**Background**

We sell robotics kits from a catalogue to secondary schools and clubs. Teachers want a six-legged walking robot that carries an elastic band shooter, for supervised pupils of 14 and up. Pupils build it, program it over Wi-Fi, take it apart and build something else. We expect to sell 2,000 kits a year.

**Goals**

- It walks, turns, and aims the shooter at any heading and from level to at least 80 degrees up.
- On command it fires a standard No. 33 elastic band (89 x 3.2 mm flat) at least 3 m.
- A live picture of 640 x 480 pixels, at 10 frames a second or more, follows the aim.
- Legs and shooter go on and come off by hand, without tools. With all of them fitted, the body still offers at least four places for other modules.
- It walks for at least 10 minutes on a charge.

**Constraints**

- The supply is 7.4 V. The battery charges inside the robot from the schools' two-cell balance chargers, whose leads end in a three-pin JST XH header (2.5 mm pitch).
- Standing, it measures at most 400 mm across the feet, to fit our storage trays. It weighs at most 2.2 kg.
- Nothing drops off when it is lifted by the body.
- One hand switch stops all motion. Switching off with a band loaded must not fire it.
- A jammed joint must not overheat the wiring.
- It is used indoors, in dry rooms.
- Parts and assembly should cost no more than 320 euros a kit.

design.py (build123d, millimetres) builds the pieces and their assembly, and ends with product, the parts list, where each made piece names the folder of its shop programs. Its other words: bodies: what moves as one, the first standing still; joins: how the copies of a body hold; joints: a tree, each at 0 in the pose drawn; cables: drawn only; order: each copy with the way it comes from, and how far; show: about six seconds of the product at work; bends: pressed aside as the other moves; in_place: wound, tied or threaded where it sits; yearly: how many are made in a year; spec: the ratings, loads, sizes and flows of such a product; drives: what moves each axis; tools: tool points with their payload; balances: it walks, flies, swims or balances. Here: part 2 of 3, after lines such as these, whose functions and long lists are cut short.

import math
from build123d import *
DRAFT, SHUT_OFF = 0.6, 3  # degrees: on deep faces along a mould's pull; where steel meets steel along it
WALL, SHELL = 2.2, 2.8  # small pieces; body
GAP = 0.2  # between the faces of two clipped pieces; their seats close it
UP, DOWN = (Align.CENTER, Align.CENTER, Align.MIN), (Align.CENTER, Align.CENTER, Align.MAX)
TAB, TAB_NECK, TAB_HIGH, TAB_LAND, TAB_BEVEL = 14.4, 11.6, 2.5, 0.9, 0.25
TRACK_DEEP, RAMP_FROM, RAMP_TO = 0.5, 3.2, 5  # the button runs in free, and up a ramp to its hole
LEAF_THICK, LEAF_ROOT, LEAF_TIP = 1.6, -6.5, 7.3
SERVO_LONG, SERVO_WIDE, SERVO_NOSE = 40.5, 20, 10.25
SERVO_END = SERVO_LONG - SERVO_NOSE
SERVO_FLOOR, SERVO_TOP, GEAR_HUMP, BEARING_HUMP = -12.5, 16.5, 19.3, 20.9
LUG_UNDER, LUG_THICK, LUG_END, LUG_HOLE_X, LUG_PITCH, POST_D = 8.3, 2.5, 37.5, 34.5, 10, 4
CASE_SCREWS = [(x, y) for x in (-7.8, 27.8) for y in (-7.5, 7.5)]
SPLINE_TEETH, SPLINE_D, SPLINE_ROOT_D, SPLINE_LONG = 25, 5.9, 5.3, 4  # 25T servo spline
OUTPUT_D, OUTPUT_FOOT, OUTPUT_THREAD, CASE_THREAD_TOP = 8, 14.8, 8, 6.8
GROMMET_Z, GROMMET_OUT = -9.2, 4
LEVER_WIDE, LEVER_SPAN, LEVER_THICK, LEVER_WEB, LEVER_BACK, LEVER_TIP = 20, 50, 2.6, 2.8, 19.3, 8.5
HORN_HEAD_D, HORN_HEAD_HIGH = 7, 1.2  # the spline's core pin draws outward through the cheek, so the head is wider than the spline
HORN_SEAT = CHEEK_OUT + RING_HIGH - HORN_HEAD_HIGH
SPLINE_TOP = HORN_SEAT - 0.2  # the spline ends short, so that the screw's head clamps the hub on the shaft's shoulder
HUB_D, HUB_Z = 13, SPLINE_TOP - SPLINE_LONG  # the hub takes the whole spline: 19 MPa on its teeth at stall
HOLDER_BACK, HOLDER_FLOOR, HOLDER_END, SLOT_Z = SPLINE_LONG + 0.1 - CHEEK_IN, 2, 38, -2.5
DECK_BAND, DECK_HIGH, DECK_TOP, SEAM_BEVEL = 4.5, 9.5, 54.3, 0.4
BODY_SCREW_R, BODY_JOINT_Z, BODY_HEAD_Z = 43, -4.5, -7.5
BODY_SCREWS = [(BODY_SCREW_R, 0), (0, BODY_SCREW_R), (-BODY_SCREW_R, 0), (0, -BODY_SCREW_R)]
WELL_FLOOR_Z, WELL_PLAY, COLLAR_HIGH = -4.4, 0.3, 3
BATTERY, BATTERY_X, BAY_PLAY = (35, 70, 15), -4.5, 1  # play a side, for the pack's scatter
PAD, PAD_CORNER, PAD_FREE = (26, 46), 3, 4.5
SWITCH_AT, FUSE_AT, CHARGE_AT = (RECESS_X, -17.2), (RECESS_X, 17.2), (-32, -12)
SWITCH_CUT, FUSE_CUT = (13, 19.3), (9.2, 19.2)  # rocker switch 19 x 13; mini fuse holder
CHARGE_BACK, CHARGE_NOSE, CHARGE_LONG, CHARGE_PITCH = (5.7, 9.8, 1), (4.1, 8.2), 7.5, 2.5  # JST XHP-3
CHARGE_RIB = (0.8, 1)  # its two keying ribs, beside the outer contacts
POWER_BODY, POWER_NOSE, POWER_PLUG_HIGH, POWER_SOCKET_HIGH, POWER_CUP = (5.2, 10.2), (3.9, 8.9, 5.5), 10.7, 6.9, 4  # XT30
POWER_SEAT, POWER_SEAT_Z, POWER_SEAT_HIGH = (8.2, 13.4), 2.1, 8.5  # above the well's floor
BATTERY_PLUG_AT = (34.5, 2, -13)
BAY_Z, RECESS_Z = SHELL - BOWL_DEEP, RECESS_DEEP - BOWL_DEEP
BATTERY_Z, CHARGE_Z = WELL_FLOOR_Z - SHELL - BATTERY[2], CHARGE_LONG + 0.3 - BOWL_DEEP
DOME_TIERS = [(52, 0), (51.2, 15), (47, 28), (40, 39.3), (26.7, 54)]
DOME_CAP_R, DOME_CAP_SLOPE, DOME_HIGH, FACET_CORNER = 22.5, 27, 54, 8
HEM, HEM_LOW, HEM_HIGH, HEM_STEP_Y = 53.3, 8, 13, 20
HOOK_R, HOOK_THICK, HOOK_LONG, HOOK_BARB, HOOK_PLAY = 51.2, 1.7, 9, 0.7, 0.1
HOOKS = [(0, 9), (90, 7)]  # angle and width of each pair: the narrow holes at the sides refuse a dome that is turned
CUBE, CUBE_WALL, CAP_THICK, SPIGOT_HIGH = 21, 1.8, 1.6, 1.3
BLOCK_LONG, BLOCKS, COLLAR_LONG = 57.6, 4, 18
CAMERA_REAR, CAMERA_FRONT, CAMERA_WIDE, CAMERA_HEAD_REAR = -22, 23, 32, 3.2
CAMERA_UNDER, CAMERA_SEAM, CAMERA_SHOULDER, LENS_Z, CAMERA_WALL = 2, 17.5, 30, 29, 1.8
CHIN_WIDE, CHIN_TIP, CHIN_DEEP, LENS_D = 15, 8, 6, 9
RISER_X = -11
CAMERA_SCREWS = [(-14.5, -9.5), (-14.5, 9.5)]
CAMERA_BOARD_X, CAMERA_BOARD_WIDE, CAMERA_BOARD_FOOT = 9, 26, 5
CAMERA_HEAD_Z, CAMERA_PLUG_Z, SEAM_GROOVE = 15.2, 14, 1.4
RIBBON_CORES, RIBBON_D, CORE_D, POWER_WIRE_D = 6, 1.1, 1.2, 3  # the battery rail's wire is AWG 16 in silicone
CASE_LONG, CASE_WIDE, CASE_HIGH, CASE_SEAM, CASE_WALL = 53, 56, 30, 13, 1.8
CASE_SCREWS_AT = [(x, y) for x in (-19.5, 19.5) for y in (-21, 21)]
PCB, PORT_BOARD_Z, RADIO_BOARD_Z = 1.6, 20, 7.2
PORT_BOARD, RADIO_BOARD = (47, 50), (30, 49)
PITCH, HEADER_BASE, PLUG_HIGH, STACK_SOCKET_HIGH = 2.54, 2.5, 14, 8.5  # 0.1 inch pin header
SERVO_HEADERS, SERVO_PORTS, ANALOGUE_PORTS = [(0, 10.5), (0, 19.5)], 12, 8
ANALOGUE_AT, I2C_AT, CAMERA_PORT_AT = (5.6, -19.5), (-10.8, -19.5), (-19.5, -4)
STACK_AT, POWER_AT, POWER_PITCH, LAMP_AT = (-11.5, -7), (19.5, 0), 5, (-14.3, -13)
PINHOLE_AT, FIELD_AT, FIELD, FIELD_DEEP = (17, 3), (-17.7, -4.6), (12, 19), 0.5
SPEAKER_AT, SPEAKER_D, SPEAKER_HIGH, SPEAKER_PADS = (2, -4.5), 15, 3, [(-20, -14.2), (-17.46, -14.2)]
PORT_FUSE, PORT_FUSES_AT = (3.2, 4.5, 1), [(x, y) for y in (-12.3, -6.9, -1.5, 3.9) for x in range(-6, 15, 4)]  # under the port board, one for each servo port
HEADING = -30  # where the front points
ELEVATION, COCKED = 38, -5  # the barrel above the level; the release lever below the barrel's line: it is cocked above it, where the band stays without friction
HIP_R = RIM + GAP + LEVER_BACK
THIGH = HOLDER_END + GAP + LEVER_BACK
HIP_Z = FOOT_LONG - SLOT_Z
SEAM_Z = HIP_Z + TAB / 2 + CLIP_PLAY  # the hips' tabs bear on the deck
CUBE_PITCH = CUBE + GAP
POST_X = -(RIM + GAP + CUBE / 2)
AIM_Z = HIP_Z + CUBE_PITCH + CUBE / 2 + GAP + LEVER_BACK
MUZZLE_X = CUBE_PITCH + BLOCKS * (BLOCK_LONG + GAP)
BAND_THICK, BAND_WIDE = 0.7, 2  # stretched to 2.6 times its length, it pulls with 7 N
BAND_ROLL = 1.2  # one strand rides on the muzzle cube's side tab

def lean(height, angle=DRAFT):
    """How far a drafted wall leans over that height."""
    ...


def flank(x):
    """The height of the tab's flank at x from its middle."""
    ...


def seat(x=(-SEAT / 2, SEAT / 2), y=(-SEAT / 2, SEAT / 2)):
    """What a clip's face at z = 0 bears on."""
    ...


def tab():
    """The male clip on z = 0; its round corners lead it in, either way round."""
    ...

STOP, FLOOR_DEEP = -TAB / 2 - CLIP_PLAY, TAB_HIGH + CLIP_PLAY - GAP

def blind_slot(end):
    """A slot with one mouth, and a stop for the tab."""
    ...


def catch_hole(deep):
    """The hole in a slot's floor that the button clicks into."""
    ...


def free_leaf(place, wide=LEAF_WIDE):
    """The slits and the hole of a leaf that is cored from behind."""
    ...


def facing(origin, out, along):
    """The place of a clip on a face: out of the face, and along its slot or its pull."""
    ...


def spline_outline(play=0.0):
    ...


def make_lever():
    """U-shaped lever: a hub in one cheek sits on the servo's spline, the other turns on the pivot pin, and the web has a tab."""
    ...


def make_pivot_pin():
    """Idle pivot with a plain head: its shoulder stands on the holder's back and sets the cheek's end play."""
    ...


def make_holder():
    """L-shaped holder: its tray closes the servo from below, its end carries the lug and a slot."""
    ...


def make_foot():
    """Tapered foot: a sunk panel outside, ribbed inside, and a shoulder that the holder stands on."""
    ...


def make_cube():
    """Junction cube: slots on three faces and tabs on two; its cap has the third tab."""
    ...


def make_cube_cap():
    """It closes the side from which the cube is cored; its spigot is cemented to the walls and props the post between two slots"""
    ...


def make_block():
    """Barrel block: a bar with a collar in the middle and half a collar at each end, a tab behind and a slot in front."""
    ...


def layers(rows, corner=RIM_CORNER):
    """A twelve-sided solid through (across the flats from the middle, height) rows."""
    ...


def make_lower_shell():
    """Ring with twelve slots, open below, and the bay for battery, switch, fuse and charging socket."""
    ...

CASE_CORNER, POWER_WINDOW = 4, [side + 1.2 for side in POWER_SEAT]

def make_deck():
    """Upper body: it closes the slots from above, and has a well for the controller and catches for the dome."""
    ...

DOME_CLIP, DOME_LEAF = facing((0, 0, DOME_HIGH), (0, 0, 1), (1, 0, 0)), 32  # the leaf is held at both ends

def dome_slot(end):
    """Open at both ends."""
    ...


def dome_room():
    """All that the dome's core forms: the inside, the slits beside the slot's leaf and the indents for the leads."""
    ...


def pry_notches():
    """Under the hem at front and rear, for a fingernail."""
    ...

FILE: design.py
def make_dome():
    """Faceted dome with a round cap, a slot on top, a raised hem and four hooks that click into the deck."""
    with BuildPart() as dome:
        add(layers(DOME_TIERS, FACET_CORNER))
        Cone(DOME_CAP_R + DOME_HIGH / math.tan(math.radians(DOME_CAP_SLOPE)), DOME_CAP_R, DOME_HIGH, align=UP, mode=Mode.INTERSECT)
        low, high = (layers([(HEM, 0), (HEM - lean(top, 1.5), top), (HEM - 3, top + 2)], FACET_CORNER) for top in (HEM_LOW, HEM_HIGH))
        with BuildSketch(Plane.YZ, mode=Mode.PRIVATE) as step:  # the hem is lower at front and rear
            Polygon((9 - HEM_STEP_Y, -1), (HEM_STEP_Y - 9, -1), (HEM_STEP_Y + 9, HEM_HIGH + 6), (-HEM_STEP_Y - 9, HEM_HIGH + 6), align=None)
        add([low, high - extrude(step.sketch, amount=2 * HEM, both=True, mode=Mode.PRIVATE)])
        add(seat().moved(DOME_CLIP))
        add([dome_room(), pry_notches(), dome_slot(DOME_CAP_R + 10), catch_hole(TRACK_DEEP).moved(DOME_CLIP)], mode=Mode.SUBTRACT)
        for angle, wide in HOOKS:
            with BuildSketch():
                with PolarLocations(HOOK_R, 2, angle):
                    Rectangle(HOOK_THICK, wide, align=(Align.MAX, Align.CENTER))
            extrude(amount=-HOOK_LONG - 2.6, taper=DRAFT)
            with BuildSketch(Plane.XZ.rotated((0, 0, angle))):
                root = HOOK_R - lean(HOOK_LONG) - 0.1
                Polygon((root, 0.25 - HOOK_LONG), (root - 0.5, 0.25 - HOOK_LONG), (root - 0.5, -HOOK_LONG - 2.6), (root, -HOOK_LONG - 2.6),
                        (HOOK_R + HOOK_BARB, -HOOK_LONG - 0.9), (HOOK_R + HOOK_BARB, -HOOK_LONG - 0.45), align=None)
                mirror(about=Plane.YZ)
            extrude(amount=wide / 2 - 0.3, both=True)
    return dome.part


def camera_prism(front_view, side_view, radius):
    """What two outlines have in common, with its edges at front and rear rounded."""
    with BuildPart() as prism:
        extrude(Plane.YZ * front_view, amount=CAMERA_WIDE, both=True)
        with BuildSketch(Plane.XZ):
            Polygon(*side_view, align=None)
        extrude(amount=CAMERA_WIDE, both=True, mode=Mode.INTERSECT)
        fillet(prism.edges().filter_by(lambda e: e.bounding_box().size.Z > 5 and e.bounding_box().size.X < 1), radius)
    return prism.part


def camera_tub(inset, floor, top):
    """The camera base's form, drawn in by inset; its lower side edges are bevelled."""
    half, draft = CAMERA_WIDE / 2 - inset, lean(top - floor)
    with BuildSketch() as front:
        side = [(half - 2.6, floor), (half - lean(top - floor - 2.4), floor + 2.4), (half, top)]
        Polygon(*side, *[(-y, z) for y, z in side[::-1]], align=None)
    rear, nose = CAMERA_REAR + inset, CAMERA_FRONT - inset
    return camera_prism(front.sketch, [(rear + draft, floor), (nose - draft, floor), (nose, top), (rear, top)], max(1.8 - inset, 0.5))


def chin(grow):
    """The hood's tongue in the camera's face, seen from the front."""
    with BuildSketch(Plane.YZ.offset(CAMERA_FRONT)) as tongue:
        low = CAMERA_SEAM - CHIN_DEEP - grow
        Polygon((-CHIN_TIP / 2 - grow / 2, low), (CHIN_TIP / 2 + grow / 2, low), (CHIN_WIDE / 2 + grow, CAMERA_SEAM), (-CHIN_WIDE / 2 - grow, CAMERA_SEAM), align=None)
    return tongue.sketch


def camera_base_room():
    with BuildPart() as room:
        add(camera_tub(CAMERA_WALL, CAMERA_UNDER + CAMERA_WALL, CAMERA_SEAM))
        with BuildSketch(Plane.XY.offset(CAMERA_UNDER + CAMERA_WALL)):
            RectangleRounded(TAB, TAB, 2)
        extrude(amount=-CAMERA_WALL, taper=20)
    return room.part


def camera_notches():
    """In the base's rim: in front for the hood's chin, with the seam's groove round it; behind for the cable, which the hood pinches there."""
    with BuildPart() as notches:
        extrude(chin(0.15), amount=-CAMERA_WALL - 0.5)
        extrude(chin(SEAM_GROOVE), amount=-0.6)
        with BuildSketch(Plane.YZ.offset(CAMERA_REAR)):
            with Locations((0, CAMERA_SEAM)):
                Trapezoid(RIBBON_CORES * RIBBON_D + 1.2, RIBBON_D - 0.1, 80, rotation=180, align=(Align.CENTER, Align.MIN))
        extrude(amount=CAMERA_WALL + 0.5)
    return notches.part


def camera_wells():
    with BuildPart() as wells:
        with BuildSketch():
            with Locations(*CAMERA_SCREWS):
                Circle(2.5)
        extrude(amount=CAMERA_HEAD_Z, taper=DRAFT)
    return wells.part


def make_camera_base():
    """Lower half of the camera: a tab beneath, guides for the board, and a notch at the rear for the cable."""
    with BuildPart() as base:
        add([camera_tub(0, CAMERA_UNDER, CAMERA_SEAM - SEAM_GROOVE), camera_tub(0.6, CAMERA_UNDER + 1, CAMERA_SEAM)])
        with BuildSketch(Plane.XY.offset(CAMERA_UNDER)):
            RectangleRounded(CUBE - 1, CUBE - 1, 2)
        extrude(amount=-CAMERA_UNDER, taper=10)
        add(tab().moved(facing((0, 0, 0), (0, 0, -1), (0, 1, 0))))
        add(camera_base_room(), mode=Mode.SUBTRACT)
        add(camera_notches(), mode=Mode.SUBTRACT)
        with BuildSketch(Plane.XY.offset(CAMERA_UNDER + CAMERA_WALL)):  # screw towers
            with Locations(*CAMERA_SCREWS):
                Circle(3.8)
        extrude(amount=CAMERA_SEAM - CAMERA_UNDER - CAMERA_WALL, taper=DRAFT)
        add(camera_wells(), mode=Mode.SUBTRACT)
        with Locations(*[(x, y, CAMERA_SEAM) for x, y in CAMERA_SCREWS]):
            Hole(1.2, CAMERA_SEAM - CAMERA_HEAD_Z)
        with BuildSketch(Plane.XY.offset(CAMERA_UNDER + CAMERA_WALL)):  # guides for the board
            with Locations((CAMERA_BOARD_X + PCB / 2, 0)), GridLocations(0, CAMERA_BOARD_WIDE + 0.4, 1, 2):
                Rectangle(PCB + 3, 3)
        extrude(amount=10, taper=DRAFT)
        with BuildSketch(Plane.XY.offset(CAMERA_BOARD_FOOT + 10)):
            with Locations((CAMERA_BOARD_X + PCB / 2, 0)):
                Rectangle(PCB + 0.35, CAMERA_BOARD_WIDE + 0.5)
        extrude(amount=-10, taper=DRAFT, mode=Mode.SUBTRACT)
    return base.part


def camera_arch(inset, shoulder):
    """The hood's form, drawn in by inset: a round head in front, a flat shoulder behind."""
    half, top = CAMERA_WIDE / 2 - inset, LENS_Z + CAMERA_WIDE / 2
    crown = half - lean(LENS_Z - CAMERA_SEAM)
    with BuildSketch() as front:
        with BuildLine():
            Polyline((-crown, LENS_Z), (-half, CAMERA_SEAM), (half, CAMERA_SEAM), (crown, LENS_Z))
            ThreePointArc((crown, LENS_Z), (0, LENS_Z + crown - lean(crown)), (-crown, LENS_Z))
        make_face()
    rear, back, nose = CAMERA_REAR + inset, CAMERA_HEAD_REAR + inset, CAMERA_FRONT - inset
    side = [(rear, CAMERA_SEAM), (nose, CAMERA_SEAM), (nose - lean(top - CAMERA_SEAM), top), (back + lean(top - shoulder), top), (back, shoulder), (rear + lean(shoulder - CAMERA_SEAM), shoulder)]
    with BuildPart() as arch:
        extrude(Plane.YZ * front.sketch, amount=CAMERA_WIDE, both=True)
        with BuildSketch(Plane.XZ):
            Polygon(*side, align=None)
        extrude(amount=CAMERA_WIDE, both=True, mode=Mode.INTERSECT)
        fillet(arch.edges().filter_by(lambda e: e.bounding_box().size.Z > 5 and abs(e.center().X - back) > 5), max(1.8 - inset, 0.5))
    return arch.part


HOOD_CLIP = facing((RISER_X, 0, CAMERA_SHOULDER), (0, 0, 1), (-1, 0, 0))
HOOD_CEILING = CAMERA_SHOULDER - FLOOR_DEEP - LEAF_THICK


def lens_hole():
    with BuildPart() as hole:
        with Locations(Plane.YZ.offset(CAMERA_FRONT + 1) * Pos(0, LENS_Z)):
            CounterSinkHole(LENS_D / 2 + 0.1, LENS_D / 2 + 2.1, CAMERA_WALL + 1.6, 90, mode=Mode.ADD)
    return hole.part


def make_camera_hood():
    """Upper half of the camera: round head with the lens hole, and a slot on its shoulder."""
    with BuildPart() as hood:
        add(camera_arch(0, CAMERA_SHOULDER))
        shoulder = hood.faces().filter_by(Plane.XY).sort_by(Axis.Z)[-1]
        fillet(shoulder.edges().filter_by(lambda e: e.center().X < CAMERA_HEAD_REAR - 1), 1)
        add(camera_arch(CAMERA_WALL, HOOD_CEILING), mode=Mode.SUBTRACT)
        with BuildSketch(Plane.XY.offset(CAMERA_SEAM)):
            with Locations((CAMERA_FRONT, 0)):
                Rectangle(CAMERA_WALL, CHIN_WIDE + 2, align=(Align.MAX, Align.CENTER))
        tongue = extrude(amount=-CHIN_DEEP, taper=DRAFT, mode=Mode.PRIVATE)
        add(tongue & extrude(chin(0), amount=-CAMERA_WALL, mode=Mode.PRIVATE))
        with BuildSketch(Plane.XY.offset(HOOD_CEILING)):  # screw bosses
            with Locations(*CAMERA_SCREWS):
                Circle(2.5)
        extrude(amount=CAMERA_SEAM - HOOD_CEILING, taper=DRAFT)
        with BuildSketch(Plane.XY.offset(CAMERA_SEAM)):
            with Locations(*CAMERA_SCREWS):
                Circle(0.9)
        extrude(amount=HOOD_CEILING - CAMERA_SEAM + 0.2, taper=DRAFT, mode=Mode.SUBTRACT)
        add(seat().moved(HOOD_CLIP))
        add([blind_slot(CUBE).moved(HOOD_CLIP), *free_leaf(HOOD_CLIP), lens_hole()], mode=Mode.SUBTRACT)
    return hood.part


def case_form(inset, high):
    """The controller's outline at its seam, drawn in by inset and drafted up or down from there."""
    with BuildPart() as form:
        with BuildSketch(Plane.XY.offset(CASE_SEAM)):
            RectangleRounded(CASE_LONG - 2 * inset, CASE_WIDE - 2 * inset, CASE_CORNER - inset)
        extrude(amount=high, taper=DRAFT)
    return form.part


CASE_HEAD_Z = PORT_BOARD_Z - CASE_WALL


def case_wells():
    with BuildPart() as wells:
        with BuildSketch():
            with Locations(*CASE_SCREWS_AT):
                Circle(2.5)
        extrude(amount=CASE_HEAD_Z, taper=DRAFT)
    return wells.part


def make_controller_tray():
    """Lower half of the controller: towers under the port board and posts under the radio board."""
    with BuildPart() as tray:
        add(case_form(0, -CASE_SEAM))
        chamfer(tray.faces().sort_by(Axis.Z)[0].edges(), 0.8)
        add(case_form(CASE_WALL / 2 + 0.1, 1.4))
        add(case_form(CASE_WALL + 0.1, CASE_WALL - CASE_SEAM), mode=Mode.SUBTRACT)
        with BuildSketch(Plane.XY.offset(CASE_SEAM)):
            RectangleRounded(CASE_LONG - 2 * CASE_WALL - 0.2, CASE_WIDE - 2 * CASE_WALL - 0.2, CASE_CORNER - CASE_WALL - 0.1)
        extrude(amount=2, mode=Mode.SUBTRACT)
        with BuildSketch(Plane.XY.offset(CASE_WALL)):
            with Locations(*CASE_SCREWS_AT):
                Circle(3.6)
        extrude(amount=PORT_BOARD_Z - CASE_WALL, taper=DRAFT)
        with BuildSketch(Plane.XY.offset(CASE_WALL)):
            with GridLocations(RADIO_BOARD[0] - 8, RADIO_BOARD[1] - 4, 2, 2):
                Circle(1.2)
        extrude(amount=RADIO_BOARD_Z - CASE_WALL, taper=1)
        add(case_wells(), mode=Mode.SUBTRACT)
        with Locations(*[(x, y, PORT_BOARD_Z) for x, y in CASE_SCREWS_AT]):
            Hole(1.2, CASE_WALL)
        with BuildSketch():
            with Locations(POWER_AT):
                RectangleRounded(*POWER_WINDOW, 1)
        extrude(amount=CASE_WALL, mode=Mode.SUBTRACT)
    return tray.part


def lid_openings():
    """Windows over the ports, a sunk field round the camera's, holes over lamp and speaker, a pinhole, and a row of vents along one edge."""
    with BuildPart() as openings:
        with BuildSketch(Plane.XY.offset(CASE_HIGH)):
            with Locations((0, (SERVO_HEADERS[0][1] + SERVO_HEADERS[1][1]) / 2)):
                RectangleRounded(SERVO_PORTS * PITCH + 1.4, SERVO_HEADERS[1][1] - SERVO_HEADERS[0][1] + 3 * PITCH + 1.4, 0.6)
            with Locations((0, ANALOGUE_AT[1])):
                RectangleRounded((ANALOGUE_PORTS + 4) * PITCH + 2.2, 3 * PITCH + 1.2, 0.6)
            with Locations(CAMERA_PORT_AT):
                RectangleRounded(6, 15.4, 0.6)
            with Locations(LAMP_AT, PINHOLE_AT):
                Circle(0.8)
            with Locations(SPEAKER_AT), HexLocations(1.5, 3, 3):
                Circle(0.9)
            with Locations((0, -CASE_WIDE / 2)), GridLocations(3.4, 0, 10, 1):
                Rectangle(1.6, 2 * CASE_WALL + 2)
        extrude(amount=-2.9, taper=3)
        with BuildSketch(Plane.XY.offset(CASE_HIGH)):
            with Locations(FIELD_AT):
                RectangleRounded(*FIELD, 1)
        extrude(amount=-FIELD_DEEP, taper=10)
    return openings.part


def make_controller_lid():
    """Upper half of the controller: its bosses clamp the port board on the tray's towers."""
    with BuildPart() as lid:
        add(case_form(0, CASE_HIGH - CASE_SEAM))
        fillet(lid.faces().sort_by(Axis.Z)[-1].edges(), 2)
        add([case_form(CASE_WALL, CASE_HIGH - CASE_SEAM - CASE_WALL), case_form(CASE_WALL / 2, 1.6)], mode=Mode.SUBTRACT)
        with BuildSketch(Plane.XY.offset(CASE_HIGH - CASE_WALL)):
            with Locations(*CASE_SCREWS_AT):
                Circle(2.4)
        extrude(amount=PORT_BOARD_Z + PCB - CASE_HIGH + CASE_WALL, taper=DRAFT)
        with BuildSketch(Plane.XY.offset(PORT_BOARD_Z + PCB)):
            with Locations(*CASE_SCREWS_AT):
                Circle(0.9)
        extrude(amount=CASE_HIGH - CASE_WALL - PORT_BOARD_Z - PCB + 0.3, taper=DRAFT, mode=Mode.SUBTRACT)
        with BuildSketch(Plane.XY.offset(CASE_HIGH - CASE_WALL)):  # seat of the speaker
            with Locations(SPEAKER_AT):
                Circle(SPEAKER_D / 2 + 1.3)
                Circle(SPEAKER_D / 2 + 0.1, mode=Mode.SUBTRACT)
        extrude(amount=-1.2)
        add(lid_openings(), mode=Mode.SUBTRACT)
    return lid.part


def make_port_board():
    with BuildPart() as board:
        with BuildSketch():
            RectangleRounded(*PORT_BOARD, 2)
            with Locations(*CASE_SCREWS_AT):
                Circle(1.2, mode=Mode.SUBTRACT)
            with Locations(POWER_AT), GridLocations(0, POWER_PITCH, 1, 2):
                Circle(1.35, mode=Mode.SUBTRACT)
        extrude(amount=PCB)
    return board.part


def make_radio_board():
    with BuildPart() as board:
        with BuildSketch():
            RectangleRounded(*RADIO_BOARD, 1)
        extrude(amount=PCB)
    return board.part


CAMERA_BOARD_HIGH = LENS_Z - CAMERA_BOARD_FOOT


def make_camera_board():
    """Its origin lies behind the lens; its round top follows the hood."""
    with BuildPart() as board:
        with BuildSketch():
            Circle(CAMERA_BOARD_WIDE / 2)
            Rectangle(CAMERA_BOARD_WIDE, CAMERA_BOARD_HIGH, align=(Align.CENTER, Align.MAX))
        extrude(amount=PCB)
    return board.part


def make_servo_case():
    """Standard servo as sold for building in: it has one lug, and the holder is its bottom cover. Motor, four gear stages, two ball bearings and potentiometer are not drawn"""
    middle = SERVO_END - SERVO_LONG / 2
    with BuildPart() as case:
        with BuildSketch(Plane.XY.offset(SERVO_FLOOR)):
            with Locations((middle, 0)):
                RectangleRounded(SERVO_LONG, SERVO_WIDE, 1)
        extrude(amount=SERVO_TOP - SERVO_FLOOR)
        chamfer(case.faces().sort_by(Axis.Z)[-1].edges(), 0.6)
        with BuildSketch(Plane.XY.offset(LUG_UNDER - 0.4)):  # seam under the gear cover
            with Locations((middle, 0)):
                Rectangle(SERVO_LONG + 1, SERVO_WIDE + 1)
                RectangleRounded(SERVO_LONG - 0.5, SERVO_WIDE - 0.5, 0.8, mode=Mode.SUBTRACT)
        extrude(amount=0.4, mode=Mode.SUBTRACT)
        with BuildSketch(Plane.XY.offset(SERVO_TOP)):
            Circle(9)
            Rectangle(23, 18, align=(Align.MIN, Align.CENTER))
            with Locations((19.5, 0)):
                Circle(6.5)
        extrude(amount=GEAR_HUMP - SERVO_TOP)
        with BuildSketch(Plane.XY.offset(GEAR_HUMP)):  # recess for the label
            with Locations((16, 0)):
                Rectangle(11, 15.5)
        extrude(amount=-0.3, mode=Mode.SUBTRACT)
        with Locations((0, 0, GEAR_HUMP)):
            Cylinder(6.5, BEARING_HUMP - GEAR_HUMP, align=UP)
        with BuildSketch(Plane.XY.offset(LUG_UNDER)):
            with Locations((LUG_END, 0)):
                RectangleRounded(LUG_END - SERVO_END + 2, SERVO_WIDE - 1.4, 1, align=(Align.MAX, Align.CENTER))
            with Locations((LUG_HOLE_X, -LUG_PITCH / 2), (LUG_HOLE_X, LUG_PITCH / 2)):
                Circle(POST_D / 2 + 0.1, mode=Mode.SUBTRACT)
                Rectangle(4, 2.4, align=(Align.MIN, Align.CENTER), mode=Mode.SUBTRACT)
        extrude(amount=LUG_THICK)
        with BuildSketch(Plane.XZ):
            Polygon((SERVO_END, LUG_UNDER + LUG_THICK), (LUG_END - 0.5, LUG_UNDER + LUG_THICK), (SERVO_END, LUG_UNDER + LUG_THICK + 2.2), align=None)
        extrude(amount=0.7, both=True)
        with Locations((-SERVO_NOSE, 0, GROMMET_Z)):
            Box(2 * GROMMET_OUT, 4, 4.6)
        with Locations((0, 0, OUTPUT_FOOT)):
            Cylinder(OUTPUT_D / 2 + 0.03, 10, align=UP, mode=Mode.SUBTRACT)
        with Locations(*[(x, y, SERVO_FLOOR) for x, y in CASE_SCREWS]):
            Cylinder(1, CASE_THREAD_TOP - SERVO_FLOOR, align=UP, mode=Mode.SUBTRACT)
    return case.part


def make_servo_output():
    with BuildPart() as shaft:
        with Locations((0, 0, OUTPUT_FOOT + 0.05)):
            Cylinder(OUTPUT_D / 2, HUB_Z - OUTPUT_FOOT - 0.05, align=UP)
        with BuildSketch(Plane.XY.offset(HUB_Z)):
            Polygon(*spline_outline(), align=None)
        extrude(amount=SPLINE_LONG)
        with Locations((0, 0, SPLINE_TOP)):  # the teeth have a lead-in
            Cone(OUTPUT_D + SPLINE_D, SPLINE_ROOT_D / 2 - 0.1, SPLINE_TOP - OUTPUT_FOOT, align=DOWN, mode=Mode.INTERSECT)
        with Locations((0, 0, SPLINE_TOP)):
            Hole(1.5, OUTPUT_THREAD)
    return shaft.part


def screw(d, long, head_d, head_high, point=0.0):
    """A cross-recessed pan head screw; its shank points down from the face that bears."""
    with BuildPart() as part:
        Cylinder(head_d / 2, head_high, align=UP)
        fillet(part.edges().sort_by(Axis.Z)[-1], head_high * 0.55)
        with BuildSketch(Plane.XY.offset(head_high)):
            Rectangle(head_d * 0.5, d * 0.22)
            Rectangle(d * 0.22, head_d * 0.5)
        extrude(amount=-head_high * 0.6, mode=Mode.SUBTRACT)
        Cylinder(d / 2, long - point, align=DOWN)
        if point:
            with Locations((0, 0, -long)):
                Cone(d * 0.1, d / 2, point, align=UP)
    return part.part


def make_case_screw():
    return screw(2, 20, 4, 1.6)


def make_horn_screw():
    return screw(3, 6, HORN_HEAD_D, HORN_HEAD_HIGH)


def make_body_screw():
    return screw(2.9, 13, 5.5, 2.4, 2.3)


def make_small_screw():
    return screw(2.2, 9.5, 4.2, 1.8, 1.8)


def make_battery():
    with BuildPart() as pack:
        Box(*BATTERY, align=UP)
        fillet(pack.edges().filter_by(Axis.Y), 2)
    return pack.part


def make_battery_pad():
    """Foam pad that sticks on both faces, drawn at its free thickness; the deck squeezes it by a third under the battery."""
    with BuildPart() as pad:
        with BuildSketch():
            RectangleRounded(*PAD, PAD_CORNER)
        extrude(amount=PAD_FREE)
    return pad.part


def panel_body(cut, deep, flange):
    """A body that snaps into a cut-out in a wall: its flange stands on z = 0, and two ears catch behind the wall; the ears are drawn solid"""
    wide, long = cut[0] - 0.3, cut[1] - 0.3
    with BuildPart() as body:
        Box(wide, long, deep, align=DOWN)
        Box(wide + 2 + 0.3 * (flange > 1.5), long + 2, flange, align=UP)
        with BuildSketch(Plane.YZ):
            Polygon((0, -SHELL - 0.1), (long / 2 + 0.65, -SHELL - 0.1), (long / 2, -SHELL - 3), (0, -SHELL - 3), align=None)
            mirror(about=Plane.YZ)
        extrude(amount=wide / 4, both=True)
    return body.part


def make_switch():
    with BuildPart() as switch:
        add(panel_body(SWITCH_CUT, 11, 2))
        with BuildSketch(Plane.YZ):
            Polygon((-8.3, 2), (8.3, 2), (8.3, 5.1), (0, 3.1), (-8.3, 3.1), align=None)
        extrude(amount=5, both=True)
        with Locations((0, -3.5, -11), (0, 3.5, -11)):
            Box(4.8, 0.8, 6.1, align=DOWN)
    return switch.part


FUSE_BLADES = [(0, y, 0) for y in (-4.1, 4.1)]  # mini blade fuse, ISO 8820-3


def make_fuse_holder():
    with BuildPart() as holder:
        add(panel_body(FUSE_CUT, 13, 1))
        with Locations((0, -5.5, -13), (0, 5.5, -13)):
            Box(0.8, 4.8, 4, align=DOWN)
        with Locations((0, 0, 1)):
            Box(4.1, 11.2, 5.5, align=DOWN, mode=Mode.SUBTRACT)
        with Locations(*FUSE_BLADES):
            Box(0.8, 2.8, 12.3, align=DOWN, mode=Mode.SUBTRACT)
    return holder.part


def make_fuse():
    with BuildPart() as fuse:
        Box(3.8, 10.9, 8.8, align=UP)
        with Locations(*FUSE_BLADES):
            Box(0.82, 2.8, 7.5, align=DOWN)
    return fuse.part


def make_charge_socket():
    """JST XHP-3 on the battery's balance lead: its live contacts are sockets, shrouded in the housing."""
    with BuildPart() as socket:
        Box(*CHARGE_BACK, align=UP)
        Box(*CHARGE_NOSE, CHARGE_LONG, align=UP)
        with Locations((-(CHARGE_NOSE[0] + CHARGE_RIB[0]) / 2, 0)), GridLocations(0, 2 * CHARGE_PITCH, 1, 2):
            Box(*CHARGE_RIB, CHARGE_LONG, align=UP)
        with Locations((0, 0, CHARGE_LONG)), GridLocations(0, CHARGE_PITCH, 1, 3):
            Box(0.9, 0.9, 5, align=DOWN, mode=Mode.SUBTRACT)
    return socket.part


POWER_PINS = [(0, y, 0) for y in (-POWER_PITCH / 2, POWER_PITCH / 2)]


def make_power_socket():
    """XT30 with solder cups; it stands on z = 0."""
    with BuildPart() as socket:
        Box(*POWER_BODY, POWER_SOCKET_HIGH, align=UP)
        with Locations((0, 0, POWER_SOCKET_HIGH)):
            Box(*POWER_NOSE, align=UP)
        with Locations(*POWER_PINS):
            Cylinder(1.3, POWER_CUP, align=DOWN)
        with Locations((0, 0, POWER_SOCKET_HIGH + POWER_NOSE[2])), Locations(*POWER_PINS):
            Hole(1, POWER_NOSE[2])
    return socket.part


def make_power_plug():
    """XT30 for boards; it hangs from z = 0."""
    with BuildPart() as plug:
        Box(*POWER_BODY, POWER_PLUG_HIGH, align=DOWN)
        with Locations((0, 0, -POWER_PLUG_HIGH)):
            Box(POWER_NOSE[0] + 0.1, POWER_NOSE[1] + 0.1, POWER_NOSE[2], align=UP, mode=Mode.SUBTRACT)
        with Locations(*POWER_PINS):
            Cylinder(1.01, POWER_PLUG_HIGH - 0.5, align=DOWN)
    return plug.part


def make_battery_plug():
    """XT30 with solder cups, which takes the socket on the battery's lead."""
    with BuildPart() as plug:
        add(make_power_plug())
        with Locations(*POWER_PINS):
            Cylinder(1.3, POWER_CUP, align=UP)
    return plug.part


PIN, PIN_LONG = 0.64, 6


def header(ports, rows=3):
    """The tails that connectors have in their boards are not drawn"""
    with BuildPart() as block:
        Box(ports * PITCH, rows * PITCH, HEADER_BASE, align=UP)
        with GridLocations(PITCH, PITCH, ports, rows):
            Box(PIN, PIN, HEADER_BASE + PIN_LONG, align=UP)
    return block.part


def make_servo_header():
    return header(SERVO_PORTS)


def make_analogue_header():
    return header(ANALOGUE_PORTS)


def make_i2c_header():
    return header(4)


def make_stack_header():
    return header(2, 4)


def make_stack_socket():
    with BuildPart() as socket:
        Box(2 * PITCH, 4 * PITCH, STACK_SOCKET_HIGH, align=UP)
        with GridLocations(PITCH, PITCH, 2, 4):
            Box(PIN - 0.02, PIN - 0.02, PIN_LONG + 1, align=UP, mode=Mode.SUBTRACT)
    return socket.part


def make_servo_plug():
    """Three sockets at 0.1 inch, with plus in the middle: reversed, it puts the servo's ground on the signal pin, where the port has a resistor and a clamp."""
    with BuildPart() as plug:
        Box(PITCH - 0.04, 3 * PITCH, PLUG_HIGH, align=UP)
        chamfer(plug.edges().filter_by(Axis.Z).group_by(Axis.X)[0], 0.5)
        with GridLocations(0, PITCH, 1, 3):
            Box(PIN - 0.02, PIN - 0.02, PIN_LONG + 1, align=UP, mode=Mode.SUBTRACT)
    return plug.part


SOCKET_FLOOR, CAMERA_PLUG_HIGH = 1.5, 6.9  # JST PH, six pins at 2 mm


def make_camera_socket():
    with BuildPart() as socket:
        Box(4.5, 13.9, 6, align=UP)
        with Locations((0, 0, SOCKET_FLOOR)):
            Box(3.5, 12.9, 6, align=UP, mode=Mode.SUBTRACT)
            Box(3, 4, 6, align=(Align.MIN, Align.CENTER, Align.MIN), mode=Mode.SUBTRACT)
    return socket.part


def make_camera_plug():
    with BuildPart() as plug:
        Box(3.52, 12.92, CAMERA_PLUG_HIGH, align=UP)
        Box(2.2, 3.8, CAMERA_PLUG_HIGH, align=(Align.MIN, Align.CENTER, Align.MIN))
    return plug.part


def make_camera_module():
    """Image sensor with its JPEG encoder and regulators, in a lens holder with solder pads along two edges."""
    long = CAMERA_FRONT - CAMERA_BOARD_X - PCB - 0.9
    with BuildPart() as module:
        Box(14, 14, 4.5, align=UP)
        Cylinder(LENS_D / 2, long, align=UP)
        with Locations((0, 0, long)):
            CounterSinkHole(1.1, 2.4, 1.6, 120)
    return module.part


def make_port_fuse():
    """Resettable fuse of one servo port; it hangs from z = 0."""
    with BuildPart() as fuse:
        Box(*PORT_FUSE, align=DOWN)
    return fuse.part


def make_speaker():
    with BuildPart() as speaker:
        Cylinder(SPEAKER_D / 2, SPEAKER_HIGH, align=DOWN)
        Cylinder(SPEAKER_D / 2 - 1, 0.4, align=DOWN, mode=Mode.SUBTRACT)
    return speaker.part


# The band's rear bight lies on the neck of the release lever's tab, behind its head, where it stays without friction; it slips once the lever tips some 45 degrees further.
# It turns the cocked lever with 0.11 N m, and the unpowered servo's gears hold 0.15 N m, so switching off doesn't fire it.
# Its front bight lies in the muzzle cube's slot, under the upper lip. Both points are from the barrel's root cube
RELEASE_AT = (RISER_X + CUBE / 2 + GAP + HOLDER_END, SLOT_Z, CUBE / 2 + GAP + CAMERA_SHOULDER + GAP + CUBE / 2 + CUBE_PITCH)
BAND_REAR = Vector(RELEASE_AT[0], 0, RELEASE_AT[2]) + Vector(LEVER_BACK + flank(TAB_NECK / 2) + 0.2, 0, (TAB_NECK + BAND_WIDE) / 2).rotate(Axis.Y, COCKED)
BAND_FRONT = Vector(MUZZLE_X + CUBE / 2 + 0.2, 0, (TAB_NECK - BAND_WIDE) / 2)


def make_band():
    """Elastic band, as it is stretched."""
    span, hook, muzzle = (BAND_FRONT - BAND_REAR).length, TAB / 2 - 0.1, (CUBE + GAP) / 2
    with BuildPart() as band:
        with BuildSketch() as loop:
            Polygon((0, SLOT_Z + hook), (0, SLOT_Z - hook), (span - CUBE, -muzzle), (span - TAB_HIGH, -muzzle), (span, -STOP - 1), (span, muzzle),
                    (span - CUBE, muzzle), align=None)
            inner = loop.sketch
            offset(amount=BAND_THICK)
            add(inner, mode=Mode.SUBTRACT)
        extrude(amount=BAND_WIDE / 2, both=True)
    return band.part


# Places
LEGS = range(6)
FRONT = Rot(0, 0, HEADING)
BODY = Pos(0, 0, SEAM_Z) * FRONT
UNDER = Rot(180, 0, 0)
CONTROLLER = BODY * Pos(0, 0, WELL_FLOOR_Z)
BATTERY_PLUG = BODY * Pos(BATTERY_PLUG_AT) * Rot(-90, 0, 0)
PORTS = CONTROLLER * Pos(0, 0, PORT_BOARD_Z + PCB)
HIPS = [Rot(0, 0, 60 * k) * Pos(HIP_R, 0, HIP_Z) for k in LEGS]
KNEES = [hip * Pos(THIGH, 0, SLOT_Z) * Rot(90, 0, 0) for hip in HIPS]
AIM_LEVER = FRONT * Plane((POST_X, 0, AIM_Z), x_dir=(0, 0, 1), z_dir=(0, 1, 0)).location
AIM = AIM_LEVER * Rot(0, 0, -ELEVATION)
BARREL = FRONT * Pos(POST_X, SLOT_Z, AIM_Z) * Rot(0, -ELEVATION, 0) * Pos(0, 0, HOLDER_END + GAP + CUBE / 2)
CAMERA = BARREL * Pos(0, 0, CUBE / 2 + GAP)
CAMERA_BOARD = CAMERA * Plane((CAMERA_BOARD_X + PCB, 0, LENS_Z), x_dir=(0, -1, 0), z_dir=(-1, 0, 0)).location
CAMERA_SOCKET = CAMERA_BOARD * Pos(0, CAMERA_PLUG_Z - LENS_Z, PCB) * Rot(0, 0, 90)
RISER = CAMERA * Pos(RISER_X, 0, CAMERA_SHOULDER + GAP + CUBE / 2)

RELEASE = BARREL * Plane(RELEASE_AT, x_dir=(-1, 0, 0), z_dir=(0, -1, 0)).location
BAND = BARREL * Plane(BAND_REAR, x_dir=BAND_FRONT - BAND_REAR, z_dir=(BAND_FRONT - BAND_REAR).cross(Vector(0, 1, 0))).location * Rot(-BAND_ROLL, 0, 0)
SERVOS = [*HIPS, *KNEES, AIM, RELEASE]
LEVERS = [*HIPS, *KNEES, AIM_LEVER, RELEASE * Rot(0, 0, -COCKED)]
CUBES = [FRONT * Pos(POST_X, 0, HIP_Z) * Rot(0, 0, 180), FRONT * Pos(POST_X, 0, HIP_Z + CUBE_PITCH), BARREL, BARREL * Pos(MUZZLE_X, 0, 0),
         RISER * Rot(0, 0, 180), RISER * Pos(0, 0, CUBE_PITCH) * Rot(0, -90, 0)]
# Header and pin of each servo's plug: hips, knees, aim, release
SERVO_PINS = [(1, 11), (1, 7), (1, 1), (0, 2), (0, 6), (0, 11), (1, 10), (1, 6), (1, 2), (0, 3), (0, 7), (0, 10), (0, 0), (1, 0)]
PLUGS = [PORTS * Pos((pin - (SERVO_PORTS - 1) / 2) * PITCH, SERVO_HEADERS[row][1], HEADER_BASE) for row, pin in SERVO_PINS]
CAMERA_PLUGS = [PORTS * Pos(*CAMERA_PORT_AT, SOCKET_FLOOR), CAMERA_SOCKET * Pos(0, 0, SOCKET_FLOOR)]

if __name__ == "__main__":
    lever, holder, pivot_pin, foot, block = make_lever(), make_holder(), make_pivot_pin(), make_foot(), make_block()
    cube, cube_cap = make_cube(), make_cube_cap()
    servo_case, servo_output, servo_plug, servo_header = make_servo_case(), make_servo_output(), make_servo_plug(), make_servo_header()
    case_screw, horn_screw, body_screw, small_screw = make_case_screw(), make_horn_screw(), make_body_screw(), make_small_screw()
    camera_socket, camera_plug, power_socket, port_fuse = make_camera_socket(), make_camera_plug(), make_power_socket(), make_port_fuse()
    assembly = Compound(children=[
        BODY * make_lower_shell(),  # Lower shell-1
        BODY * make_deck(),  # Deck-1
        BODY * Pos(0, 0, DECK_HIGH) * make_dome(),  # Dome-1
        *[BODY * Pos(x, y, BODY_HEAD_Z) * UNDER * body_screw for x, y in BODY_SCREWS],  # Body screw
        BODY * Pos(BATTERY_X, 0, BATTERY_Z) * make_battery(),  # Battery-1
        BODY * Pos(BATTERY_X, 0, BAY_Z) * make_battery_pad(),  # Battery pad-1
        BODY * Pos(*SWITCH_AT, RECESS_Z) * UNDER * make_switch(),  # Power switch-1
        BODY * Pos(*FUSE_AT, RECESS_Z) * UNDER * make_fuse_holder(),  # Fuse holder-1
        BODY * Pos(*FUSE_AT, RECESS_Z + 4.5) * UNDER * make_fuse(),  # Fuse-1
        BODY * Pos(*CHARGE_AT, CHARGE_Z) * UNDER * make_charge_socket(),  # Charge socket-1
        CONTROLLER * Pos(*POWER_AT, POWER_SEAT_Z) * power_socket,  # Power socket-1
        BATTERY_PLUG * Pos(0, 0, -POWER_PLUG_HIGH - POWER_SOCKET_HIGH) * power_socket,  # Power socket-2
        BATTERY_PLUG * make_battery_plug(),  # Battery plug-1
        CONTROLLER * make_controller_tray(),  # Controller tray-1
        CONTROLLER * make_controller_lid(),  # Controller lid-1
        CONTROLLER * Pos(0, 0, PORT_BOARD_Z) * make_port_board(),  # Port board-1
        CONTROLLER * Pos(0, 0, RADIO_BOARD_Z) * make_radio_board(),  # Radio board-1
        CONTROLLER * Pos(*STACK_AT, RADIO_BOARD_Z + PCB) * make_stack_header(),  # Stack header-1
        CONTROLLER * Pos(*STACK_AT, PORT_BOARD_Z - STACK_SOCKET_HIGH) * make_stack_socket(),  # Stack socket-1
        CONTROLLER * Pos(*POWER_AT, PORT_BOARD_Z) * make_power_plug(),  # Power plug-1
        CONTROLLER * Pos(*SPEAKER_AT, CASE_HIGH - CASE_WALL) * make_speaker(),  # Speaker-1
        *[CONTROLLER * Pos(x, y, PORT_BOARD_Z) * port_fuse for x, y in PORT_FUSES_AT],  # Port fuse
        *[PORTS * Pos(*at) * servo_header for at in SERVO_HEADERS],  # Servo header
        PORTS * Pos(*ANALOGUE_AT) * make_analogue_header(),  # Analogue header-1
        PORTS * Pos(*I2C_AT) * make_i2c_header(),  # I2C header-1
        *[place * camera_socket for place in (PORTS * Pos(*CAMERA_PORT_AT), CAMERA_SOCKET)],  # Camera socket
        *[place * camera_plug for place in CAMERA_PLUGS],  # Camera plug
        *[place * servo_plug for place in PLUGS],  # Servo plug
        *[CONTROLLER * Pos(x, y, CASE_HEAD_Z) * UNDER * small_screw for x, y in CASE_SCREWS_AT],  # Small screw
        *[CAMERA * Pos(x, y, CAMERA_HEAD_Z) * UNDER * small_screw for x, y in CAMERA_SCREWS],  # Small screw
        *[place * lever for place in LEVERS],  # Lever
        *[place * servo_output for place in LEVERS],  # Servo output
        *[place * Pos(0, 0, HORN_SEAT) * horn_screw for place in LEVERS],  # Horn screw
        *[place * servo_case for place in SERVOS],  # Servo case
        *[place * holder for place in SERVOS],  # Servo holder
        *[place * pivot_pin for place in SERVOS],  # Pivot pin
        *[place * Pos(x, y, HOLDER_BACK + HOLDER_FLOOR) * UNDER * case_screw for place in SERVOS for x, y in CASE_SCREWS],  # Case screw
        *[knee * Pos(HOLDER_END + GAP, 0, SLOT_Z) * foot for knee in KNEES],  # Foot
        *[place * cube for place in CUBES],  # Cube
        *[place * cube_cap for place in CUBES],  # Cube cap
        *[BARREL * Pos(CUBE / 2 + GAP + k * (BLOCK_LONG + GAP), 0, 0) * block for k in range(BLOCKS)],  # Barrel block
        CAMERA * make_camera_base(),  # Camera base-1
        CAMERA * make_camera_hood(),  # Camera hood-1
        CAMERA_BOARD * make_camera_board(),  # Camera board-1
        CAMERA_BOARD * UNDER * make_camera_module(),  # Camera module-1
        BAND * make_band(),  # Elastic band-1
    ])


def point(place, *xyz):
    return [round(v, 3) for v in (place * Pos(*xyz)).position]


def way(place, *xyz):
    return [round(v, 5) for v in ((place * Pos(*xyz)).position - place.position).normalized()]


def numbered(piece, *numbers):
    return [f"{piece}-{n}" for n in numbers]


def case_screws(n):
    return numbered("Case screw", *range(4 * n - 3, 4 * n + 1))


def case_side(n):
    """The copies of module n that move with its servo's case."""
    return [f"Servo case-{n}", f"Servo holder-{n}", f"Pivot pin-{n}", *case_screws(n)]


def lever_side(n):
    return [f"Lever-{n}", f"Servo output-{n}", f"Horn screw-{n}"]


def put(copies, place, direction, travel):
    return {"put": [copies] if isinstance(copies, str) else copies, "from": way(place, *direction), "travel": travel}


def module_steps(n):
    """Servo into its holder; the lever slides over them and drops onto the spline, and its screw and the pivot pin shut it in. A module is replaced whole."""
    case, lever_place = SERVOS[n - 1], LEVERS[n - 1]
    lift = [v * (SPLINE_LONG + 0.05) for v in way(case, 0, 0, 1)]
    return {"group": f"module {n}", "steps": [
        {"put": [f"Servo holder-{n}"]}, put([f"Servo case-{n}", f"Servo output-{n}"], case, (0, 0, 1), 25), put(case_screws(n), case, (0, 0, -1), 28),
        {"put": [f"Lever-{n}"], "path": [lift, [v * 30 for v in way(case, -1, 0, 0)]]}, put(f"Horn screw-{n}", lever_place, (0, 0, 1), 10),
        put(f"Pivot pin-{n}", case, (0, 0, -1), 14)]}


def cube_steps(n):
    return {"group": f"cube {n}", "steps": [{"put": [f"Cube-{n}"]}, put(f"Cube cap-{n}", CUBES[n - 1], (0, -1, 0), 8)]}


def lead(stations, strands, across):
    """A flat lead through (body, place, point, direction) stations. strands: (diameter, finish) side by side; across: their row at the first station."""
    side, cables, edge = Vector(*way(stations[0][1], *across)), [], -sum(d for d, finish in strands) / 2
    rows = []
    for body, place, at, direction in stations:
        along = Vector(*way(place, *direction))
        side = (side - along * side.dot(along)).normalized()
        rows.append((body, Vector(*point(place, *at)), side, along))
    for d, finish in strands:
        cables.append({"d": d, "finish": finish, "through": [[body, [round(v, 2) for v in at + side * (edge + d / 2)], list(along)] for body, at, side, along in rows]})
        edge += d
    return cables


def under_dome(angle, plug, high):
    """From an indent of the dome, up beside the controller and down into a plug."""
    entry = Rot(0, 0, angle) * Pos(0, 0, DECK_HIGH)
    end = (BODY.inverse() * plug * Pos(0, 0, high)).position
    rise = (entry * Pos(40, 0, 26)).position
    crest = Vector((rise.X + end.X) / 2, (rise.Y + end.Y) / 2, DECK_HIGH + 34 + (rise - end).length / 7)
    return [("frame", BODY * entry, (52, 0, 3), (-1, 0, 0.1)), ("frame", BODY * entry, (43, 0, 13), (-0.15, 0, 1)), ("frame", BODY, tuple(crest), (end.X - rise.X, end.Y - rise.Y, 0)),
            ("frame", plug, (0, 0, high), (0, 0, -1))]


def from_servo(body, place, side):
    """Sideways out of the grommet, between case and lever."""
    return [(body, place, (-SERVO_NOSE - GROMMET_OUT / 2, side * 2, GROMMET_Z), (0, side, 0)), (body, place, (-SERVO_NOSE - GROMMET_OUT / 2, side * 8, GROMMET_Z), (0, side, 0))]


SERVO_LEAD = [(CORE_D, f"{colour} plastic") for colour in ("black", "white", "white")]
LEAD_SIDES = [(1, 22), (-1, -29), (-1, -21), (1, 24), (-1, -29), (1, -25)]  # for each leg: the side of its loop, and degrees from the leg to its way in


def leg_cables(k):
    """The leads of hip and knee meet in a wrap, which loops to the nearest indent."""
    hip, thigh, shin, (side, turn) = HIPS[k], f"thigh {k + 1}", f"shin {k + 1}", LEAD_SIDES[k]
    outside, crosses = Rot(0, 0, 60 * k + turn) * Pos(0, 0, HIP_Z), side * turn < 0

    def wrap(lift):
        return [(thigh, hip, (30, side * 21, 36 + lift), (-1, -0.5 * side * crosses, 0.6)), ("frame", hip, (8, side * (2 if crosses else 26), 45 + lift), (-1, -1.4 * side * crosses, 0)),
                ("frame", outside, (69, 0, 33 + lift), (-1, -0.3 * side * crosses, -1.4))]

    from_hip = [*from_servo(thigh, hip, side), (thigh, hip, (0, side * 21, -8), (1, 0.2 * side, 0.2)), (thigh, hip, (28, side * 22, 3), (1, 0, 0.7)), (thigh, hip, (39, side * 22, 20), (0, 0, 1))]
    from_knee = [*from_servo(shin, KNEES[k], 1), (thigh, hip, (44, 10 + (side - 1) * 5, 20), (-0.25, 0.5 * side - 0.3, 1))]
    cables = [{"d": 5.5, "finish": "black plastic", "through": [[body, point(place, *at), way(place, *direction)] for body, place, at, direction in wrap(0)]}]
    for n, lift, start in ((k, -1, from_hip), (k + 6, 1, from_knee)):
        cables += lead([*start, *wrap(lift), *under_dome(60 * k - HEADING + turn + 2 * lift, PLUGS[n], PLUG_HIGH)], SERVO_LEAD, (0, 0, 1))
    return cables


def harness(finish, d, *stations):
    return {"d": d, "finish": finish, "through": [["frame", point(BODY, *at), way(BODY, *direction)] for at, direction in stations]}


def moulded(folder):
    return {"folder": folder, "material": "ABS", "finish": "white plastic"}


def bought(name, finish, grams, material="PA6", **more):
    return {"bought": name, "finish": finish, "material": material, "grams": grams, **more}


def hinge(name, on, moves, place, span):
    return {"name": name, "type": "hinge", "on": on, "moves": moves, "at": point(place, 0, 0, 0), "axis": way(place, 0, 0, 1), "range": span}


def gait(swing, lifted):
    """One tripod swings forward while the other pushes back; lifted: the tripod that is off the floor."""
    move = {}
    for k in LEGS:
        move[f"hip {k + 1}"] = swing * (1 if k % 2 else -1) * (-1 if k < 3 else 1)
        move[f"knee {k + 1}"] = 25 * (k % 2 == lifted)
    return move


SERVO = ("digital metal-gear hobby servo with potentiometer, standard size, 180 degrees, 7.4 V, 15 kg cm, build-in version with one lug and no bottom cover; "
         "it cuts its motor after 3 s of stall or at 70 C, goes limp without pulses, and takes at least 1.5 kg cm to turn unpowered")
HIP_RANGES = [[-90, 90], [-90, 90], [-90, 44], [-44, 90], [-90, 90], [-90, 90]]  # the turret's post stands between the rear legs
JOINTS = [*[hinge(f"hip {k + 1}", "frame", f"thigh {k + 1}", HIPS[k], HIP_RANGES[k]) for k in LEGS],
          *[hinge(f"knee {k + 1}", f"thigh {k + 1}", f"shin {k + 1}", KNEES[k], [-90, 90]) for k in LEGS],
          hinge("aim", "frame", "turret", AIM, [ELEVATION - 90, ELEVATION + 11]),  # from upright until the barrel nears the dome
          hinge("release", "turret", "catch", RELEASE, [COCKED - 90, COCKED + 90])]
TAG_Z, CUP_Z = RECESS_Z + 14.5, WELL_FLOOR_Z + POWER_SEAT_Z - POWER_CUP
PLUG_X, PLUS_Z, MINUS_Z = BATTERY_PLUG_AT[0], BATTERY_PLUG_AT[2] + POWER_PITCH / 2, BATTERY_PLUG_AT[2] - POWER_PITCH / 2
PLUG_IN, PLUG_OUT = BATTERY_PLUG_AT[1] - POWER_PLUG_HIGH - POWER_SOCKET_HIGH - POWER_CUP, BATTERY_PLUG_AT[1] + POWER_CUP
LEADS_X, LEADS_Y = BATTERY[0] / 2 - 2, -BATTERY[1] / 2  # the battery's leads leave the two corners of one end

product = {
    "name": "Six-legged hobby robot with elastic band turret",
    "yearly": 2000,
    "pieces": {
        "Lower shell": moulded("lower_shell"), "Deck": moulded("deck"), "Dome": moulded("dome"),
        "Lever": moulded("lever"), "Servo holder": moulded("holder"), "Pivot pin": moulded("pivot_pin"), "Foot": moulded("foot"),
        "Cube": moulded("cube"), "Cube cap": moulded("cube_cap"), "Barrel block": moulded("block"),
        "Camera base": moulded("camera_base"), "Camera hood": moulded("camera_hood"),
        "Controller tray": moulded("controller_tray"), "Controller lid": moulded("controller_lid"),
        "Port board": {"folder": "port_board", "material": "FR4", "finish": "green"},
        "Radio board": {"folder": "radio_board", "material": "FR4", "finish": "green"},
        "Camera board": {"folder": "camera_board", "material": "FR4", "finish": "green"},
        "Battery pad": {"folder": "battery_pad", "material": "foam", "finish": "black foam"},
        "Servo case": bought(SERVO, "black plastic", 64, "PA6-GF30",  # with its output 62 g, and 5 g for the lead that it is sold with
                             threads=[{"male": False, "d": 2, "pitch": 0.4, "from": [x, y, SERVO_FLOOR], "to": [x, y, CASE_THREAD_TOP]} for x, y in CASE_SCREWS]),
        "Servo output": bought(SERVO, "brass", 3, "brass C360", threads=[{"male": False, "d": 3, "pitch": 0.5, "from": [0, 0, SPLINE_TOP], "to": [0, 0, SPLINE_TOP - OUTPUT_THREAD]}]),
        "Case screw": {"bought": "ISO7045 M2x20", "finish": "zinc steel"},
        "Horn screw": bought("wafer head screw M3 x 6, cross recess, with nylon locking patch", "blackened steel", 0.7, "steel C45", threads=[{"male": True, "d": 3, "pitch": 0.5, "from": [0, 0, 0], "to": [0, 0, -6]}]),
        "Body screw": {"bought": "TAPPING 2.9x13"},
        "Small screw": {"bought": "TAPPING 2.2x9.5"},
        "Battery": bought("lithium polymer battery 7.4 V 1.3 Ah 25C, with protection board and its thermistor, XT30 lead, and balance lead with a 2 A resettable fuse in each tap", "blue plastic", 80, "PVC"),
        "Power switch": bought("rocker switch 19 x 13, snap-in, 12 V 20 A", "black plastic", 4),
        "Fuse holder": bought("snap-in holder for a mini blade fuse, 32 V 30 A", "black plastic", 4),
        "Fuse": bought("mini blade fuse 32 V 20 A", "yellow plastic", 0.6),
        "Charge socket": bought("JST XHP-3 housing with socket contacts, 3 A", "white plastic", 0.4),
        "Power socket": bought("XT30 socket with solder cups, 20 A on AWG 16, 40 A for a minute", "yellow plastic", 1.3),
        "Power plug": bought("XT30 plug for boards, 20 A, 40 A for a minute", "yellow plastic", 1.2),
        "Port fuse": bought("resettable fuse, size 1812, 16 V, holds 1.5 A, passes 2.5 A for 3 s, trips at 3 A", "black plastic", 0.05),
        "Battery plug": bought("XT30 plug with solder cups, 20 A on AWG 16, 40 A for a minute", "yellow plastic", 1.3),
        "Stack header": bought("pin header 2 x 4, 2.54 mm", "black plastic", 0.5),
        "Stack socket": bought("socket strip 2 x 4, 2.54 mm, 8.5 high", "black plastic", 0.6),
        "Servo header": bought("pin header 3 x 12, 2.54 mm, 3 A a pin", "black plastic", 3),
        "Analogue header": bought("pin header 3 x 8, 2.54 mm", "red plastic", 2),
        "I2C header": bought("pin header 3 x 4, 2.54 mm", "black plastic", 1),
        "Servo plug": bought("servo plug, 3 pins at 2.54 mm, 3 A", "black plastic", 0.6),
        "Camera socket": bought("JST PH socket, 6 pins, keyed", "white plastic", 0.4),
        "Camera plug": bought("JST PH plug, 6 pins, keyed", "white plastic", 0.5),
        "Camera module": bought("camera module OV2640 with lens and JPEG encoder, 640 x 480 at 30 frames a second, 3.3 V 0.15 W", "black plastic", 2.5),
        "Speaker": bought("speaker 15 mm, 8 ohm 0.5 W", "black plastic", 1.5),
        "Elastic band": bought("elastic band No. 33, 89 x 3.2 x 1.1", "#c9a05a rubber", 0.6, "rubber NR", flexible=True),
    },
    "bodies": {
        "frame": [],
        **{f"thigh {n}": [*case_side(n), *lever_side(n + 6)] for n in range(1, 7)},
        **{f"shin {n}": [*case_side(n + 6), f"Foot-{n}"] for n in range(1, 7)},
        "turret": [*case_side(13), *case_side(14), *numbered("Cube", 3, 4, 5, 6), *numbered("Cube cap", 3, 4, 5, 6), *numbered("Barrel block", 1, 2, 3, 4),
                   "Camera base-1", "Camera hood-1", "Camera board-1", "Camera module-1", "Camera socket-2", "Camera plug-2", "Small screw-5", "Small screw-6", "Elastic band-1"],
        "catch": lever_side(14),
    },
    "joins": [
        # The clips and the dome's hooks are detents that a hand pulls apart again. In the rim's slots a tab stands on two barbs, which a fingernail pushes back
        *[[f"Lever-{n}", "Lower shell-1", "snap"] for n in range(1, 7)],
        *[[f"Lever-{n + 6}", f"Servo holder-{n}", "snap"] for n in range(1, 7)],
        *[[f"Foot-{n}", f"Servo holder-{n + 6}", "snap"] for n in range(1, 7)],
        *[[a, b, "snap"] for a, b in (
            ("Dome-1", "Deck-1"), ("Cube-1", "Lower shell-1"), ("Cube-2", "Cube-1"), ("Lever-13", "Cube-2"), ("Cube-3", "Servo holder-13"),
            ("Barrel block-1", "Cube-3"), ("Barrel block-2", "Barrel block-1"), ("Barrel block-3", "Barrel block-2"), ("Barrel block-4", "Barrel block-3"), ("Cube-4", "Barrel block-4"),
            ("Camera base-1", "Cube-3"), ("Cube-5", "Camera hood-1"), ("Cube-6", "Cube-5"), ("Servo holder-14", "Cube-6"),
            ("Power switch-1", "Lower shell-1"), ("Fuse holder-1", "Lower shell-1"))],
        # Solvent cement, ABS to ABS
        *[[f"Pivot pin-{n}", f"Servo holder-{n}", "glue"] for n in range(1, 15)], *[[f"Cube cap-{n}", f"Cube-{n}", "glue"] for n in range(1, 7)],
        *[[copy, "Port board-1", "solder"] for copy in ("Servo header-1", "Servo header-2", "Analogue header-1", "I2C header-1", "Camera socket-1", "Stack socket-1", "Power plug-1", *numbered("Port fuse", *range(1, 25)))],
        ["Stack header-1", "Radio board-1", "solder"], ["Camera socket-2", "Camera board-1", "solder"], ["Camera module-1", "Camera board-1", "solder"],
        ["Speaker-1", "Controller lid-1", "glue"], ["Battery pad-1", "Lower shell-1", "glue"], ["Battery-1", "Battery pad-1", "glue"],
        ["Power socket-1", "Lower shell-1", "glue"], ["Battery plug-1", "Lower shell-1", "glue"],
        ["Fuse-1", "Fuse holder-1", "press"], ["Power plug-1", "Power socket-1", "press"], ["Battery plug-1", "Power socket-2", "press"], ["Stack header-1", "Stack socket-1", "press"],
        *[[f"Camera plug-{n}", f"Camera socket-{n}", "press"] for n in (1, 2)],
        *[[f"Servo plug-{n}", f"Servo header-{row + 1}", "press"] for n, (row, pin) in enumerate(SERVO_PINS, 1)],
    ],
    "joints": JOINTS,
    # Peak is the servo's stall torque and speed its free speed; it is taken to bear a third of that torque for long
    "drives": [{"joint": joint["name"], "by": [f"Servo case-{n}", f"Servo output-{n}"], "rated": 0.5, "peak": 1.47, "speed": 250} for n, joint in enumerate(JOINTS, 1)],
    "tools": [{"on": "Cube-4", "at": point(BARREL, MUZZLE_X + CUBE / 2, 0, TAB / 2), "payload_kg": 0.001}],  # the turret carries only its band
    "balances": True,
    "bends": [["Elastic band-1", "Lever-14"]],
    # Battery rail: 7.4 V, 20 A, from the battery's keyed plug through the 20 A fuse and the power switch (the only stop: it cuts all drives) to the power socket and the port board.
    # Its wires are soldered to tags and cups and sleeved in the open shell, before the battery is plugged in; plus reaches the socket's pin nearer the switch.
    # Walking takes about 6 A. Stalled servos could ask 35 A, so the port board measures the rail on a shunt: after 50 ms over 18 A, or 2 s over 8 A, its transistor opens the rail.
    # Each servo (2.5 A at stall; driver, potentiometer and cut-out for stall and heat inside, no brake) takes that rail behind the port's resettable fuse, ground and its pulse from one port by a three-core lead.
    # Logic rail: 3.3 V, 2 A, from the port board's converter behind a resettable fuse and a diode; by the stack header to the radio board, by the flat cable to the camera.
    # The speaker's wires end on the port board, and the stack header takes them to the radio board's amplifier; an outside charger fills the two cells at 1 A through the balance lead's fused taps.
    "cables": [
        *[cable for k in LEGS for cable in leg_cables(k)],
        *lead([from_servo("turret", AIM, -1)[0], ("frame", FRONT, (-70, -10, 114.7), (-1, 0, -0.1)), ("frame", FRONT, (-88, -26, 116), (0, -1, -0.1)), ("frame", FRONT, (-72, -48, 113), (1, -0.7, 0)),
               ("frame", FRONT, (-48, -55, 107), (1, 0.6, -0.6)), *under_dome(229, PLUGS[12], PLUG_HIGH)], SERVO_LEAD, (0, 0, 1)),
        *lead([*from_servo("turret", RELEASE, 1), ("turret", FRONT, (-97, 14, 219), (0, 0.3, -1)), ("turret", FRONT, (-76, 23, 190), (0.5, 0.3, -1)),
               ("frame", FRONT, (-70, 34, 150), (0, 0.3, -1)), ("frame", FRONT, (-50, 56, 114), (1, 0.2, -1)), *under_dome(122, PLUGS[13], PLUG_HIGH)], SERVO_LEAD, (0, 0, 1)),
        *lead([("turret", CAMERA_PLUGS[1], (0, 0, CAMERA_PLUG_HIGH), (0, 0, 1)), ("turret", CAMERA, (CAMERA_REAR + 4, 0, CAMERA_SEAM - 0.5), (-1, 0, 0)),
               ("turret", CAMERA, (CAMERA_REAR - 1, 0, CAMERA_SEAM - 0.5), (-1, 0, 0)), ("turret", CAMERA, (CAMERA_REAR - 15, -2, 0), (0, -0.1, -1)),
               ("frame", FRONT, (-113, -14, 128), (1, -0.6, -1)), ("frame", FRONT, (-82, -30, 111), (1, -0.5, -0.1)), ("frame", FRONT, (-51, -48, 109), (1, 0.3, -0.5)),
               *under_dome(224, CAMERA_PLUGS[0], CAMERA_PLUG_HIGH)], [(RIBBON_D, "#8fa4f0 plastic")] * RIBBON_CORES, (0, 1, 0)),
        *[harness(finish, POWER_WIRE_D, ((BATTERY_X + LEADS_X, LEADS_Y, z - 2), (1, -0.8, 0)), ((20, -37.3, z - 1.5), (1, 0.25, 0)), ((31.8, -28.8, z), (0.6, 1, 0)), ((PLUG_X, PLUG_IN, z), (0, 1, 0)))
          for finish, z in (("red rubber", PLUS_Z), ("black rubber", MINUS_Z))],
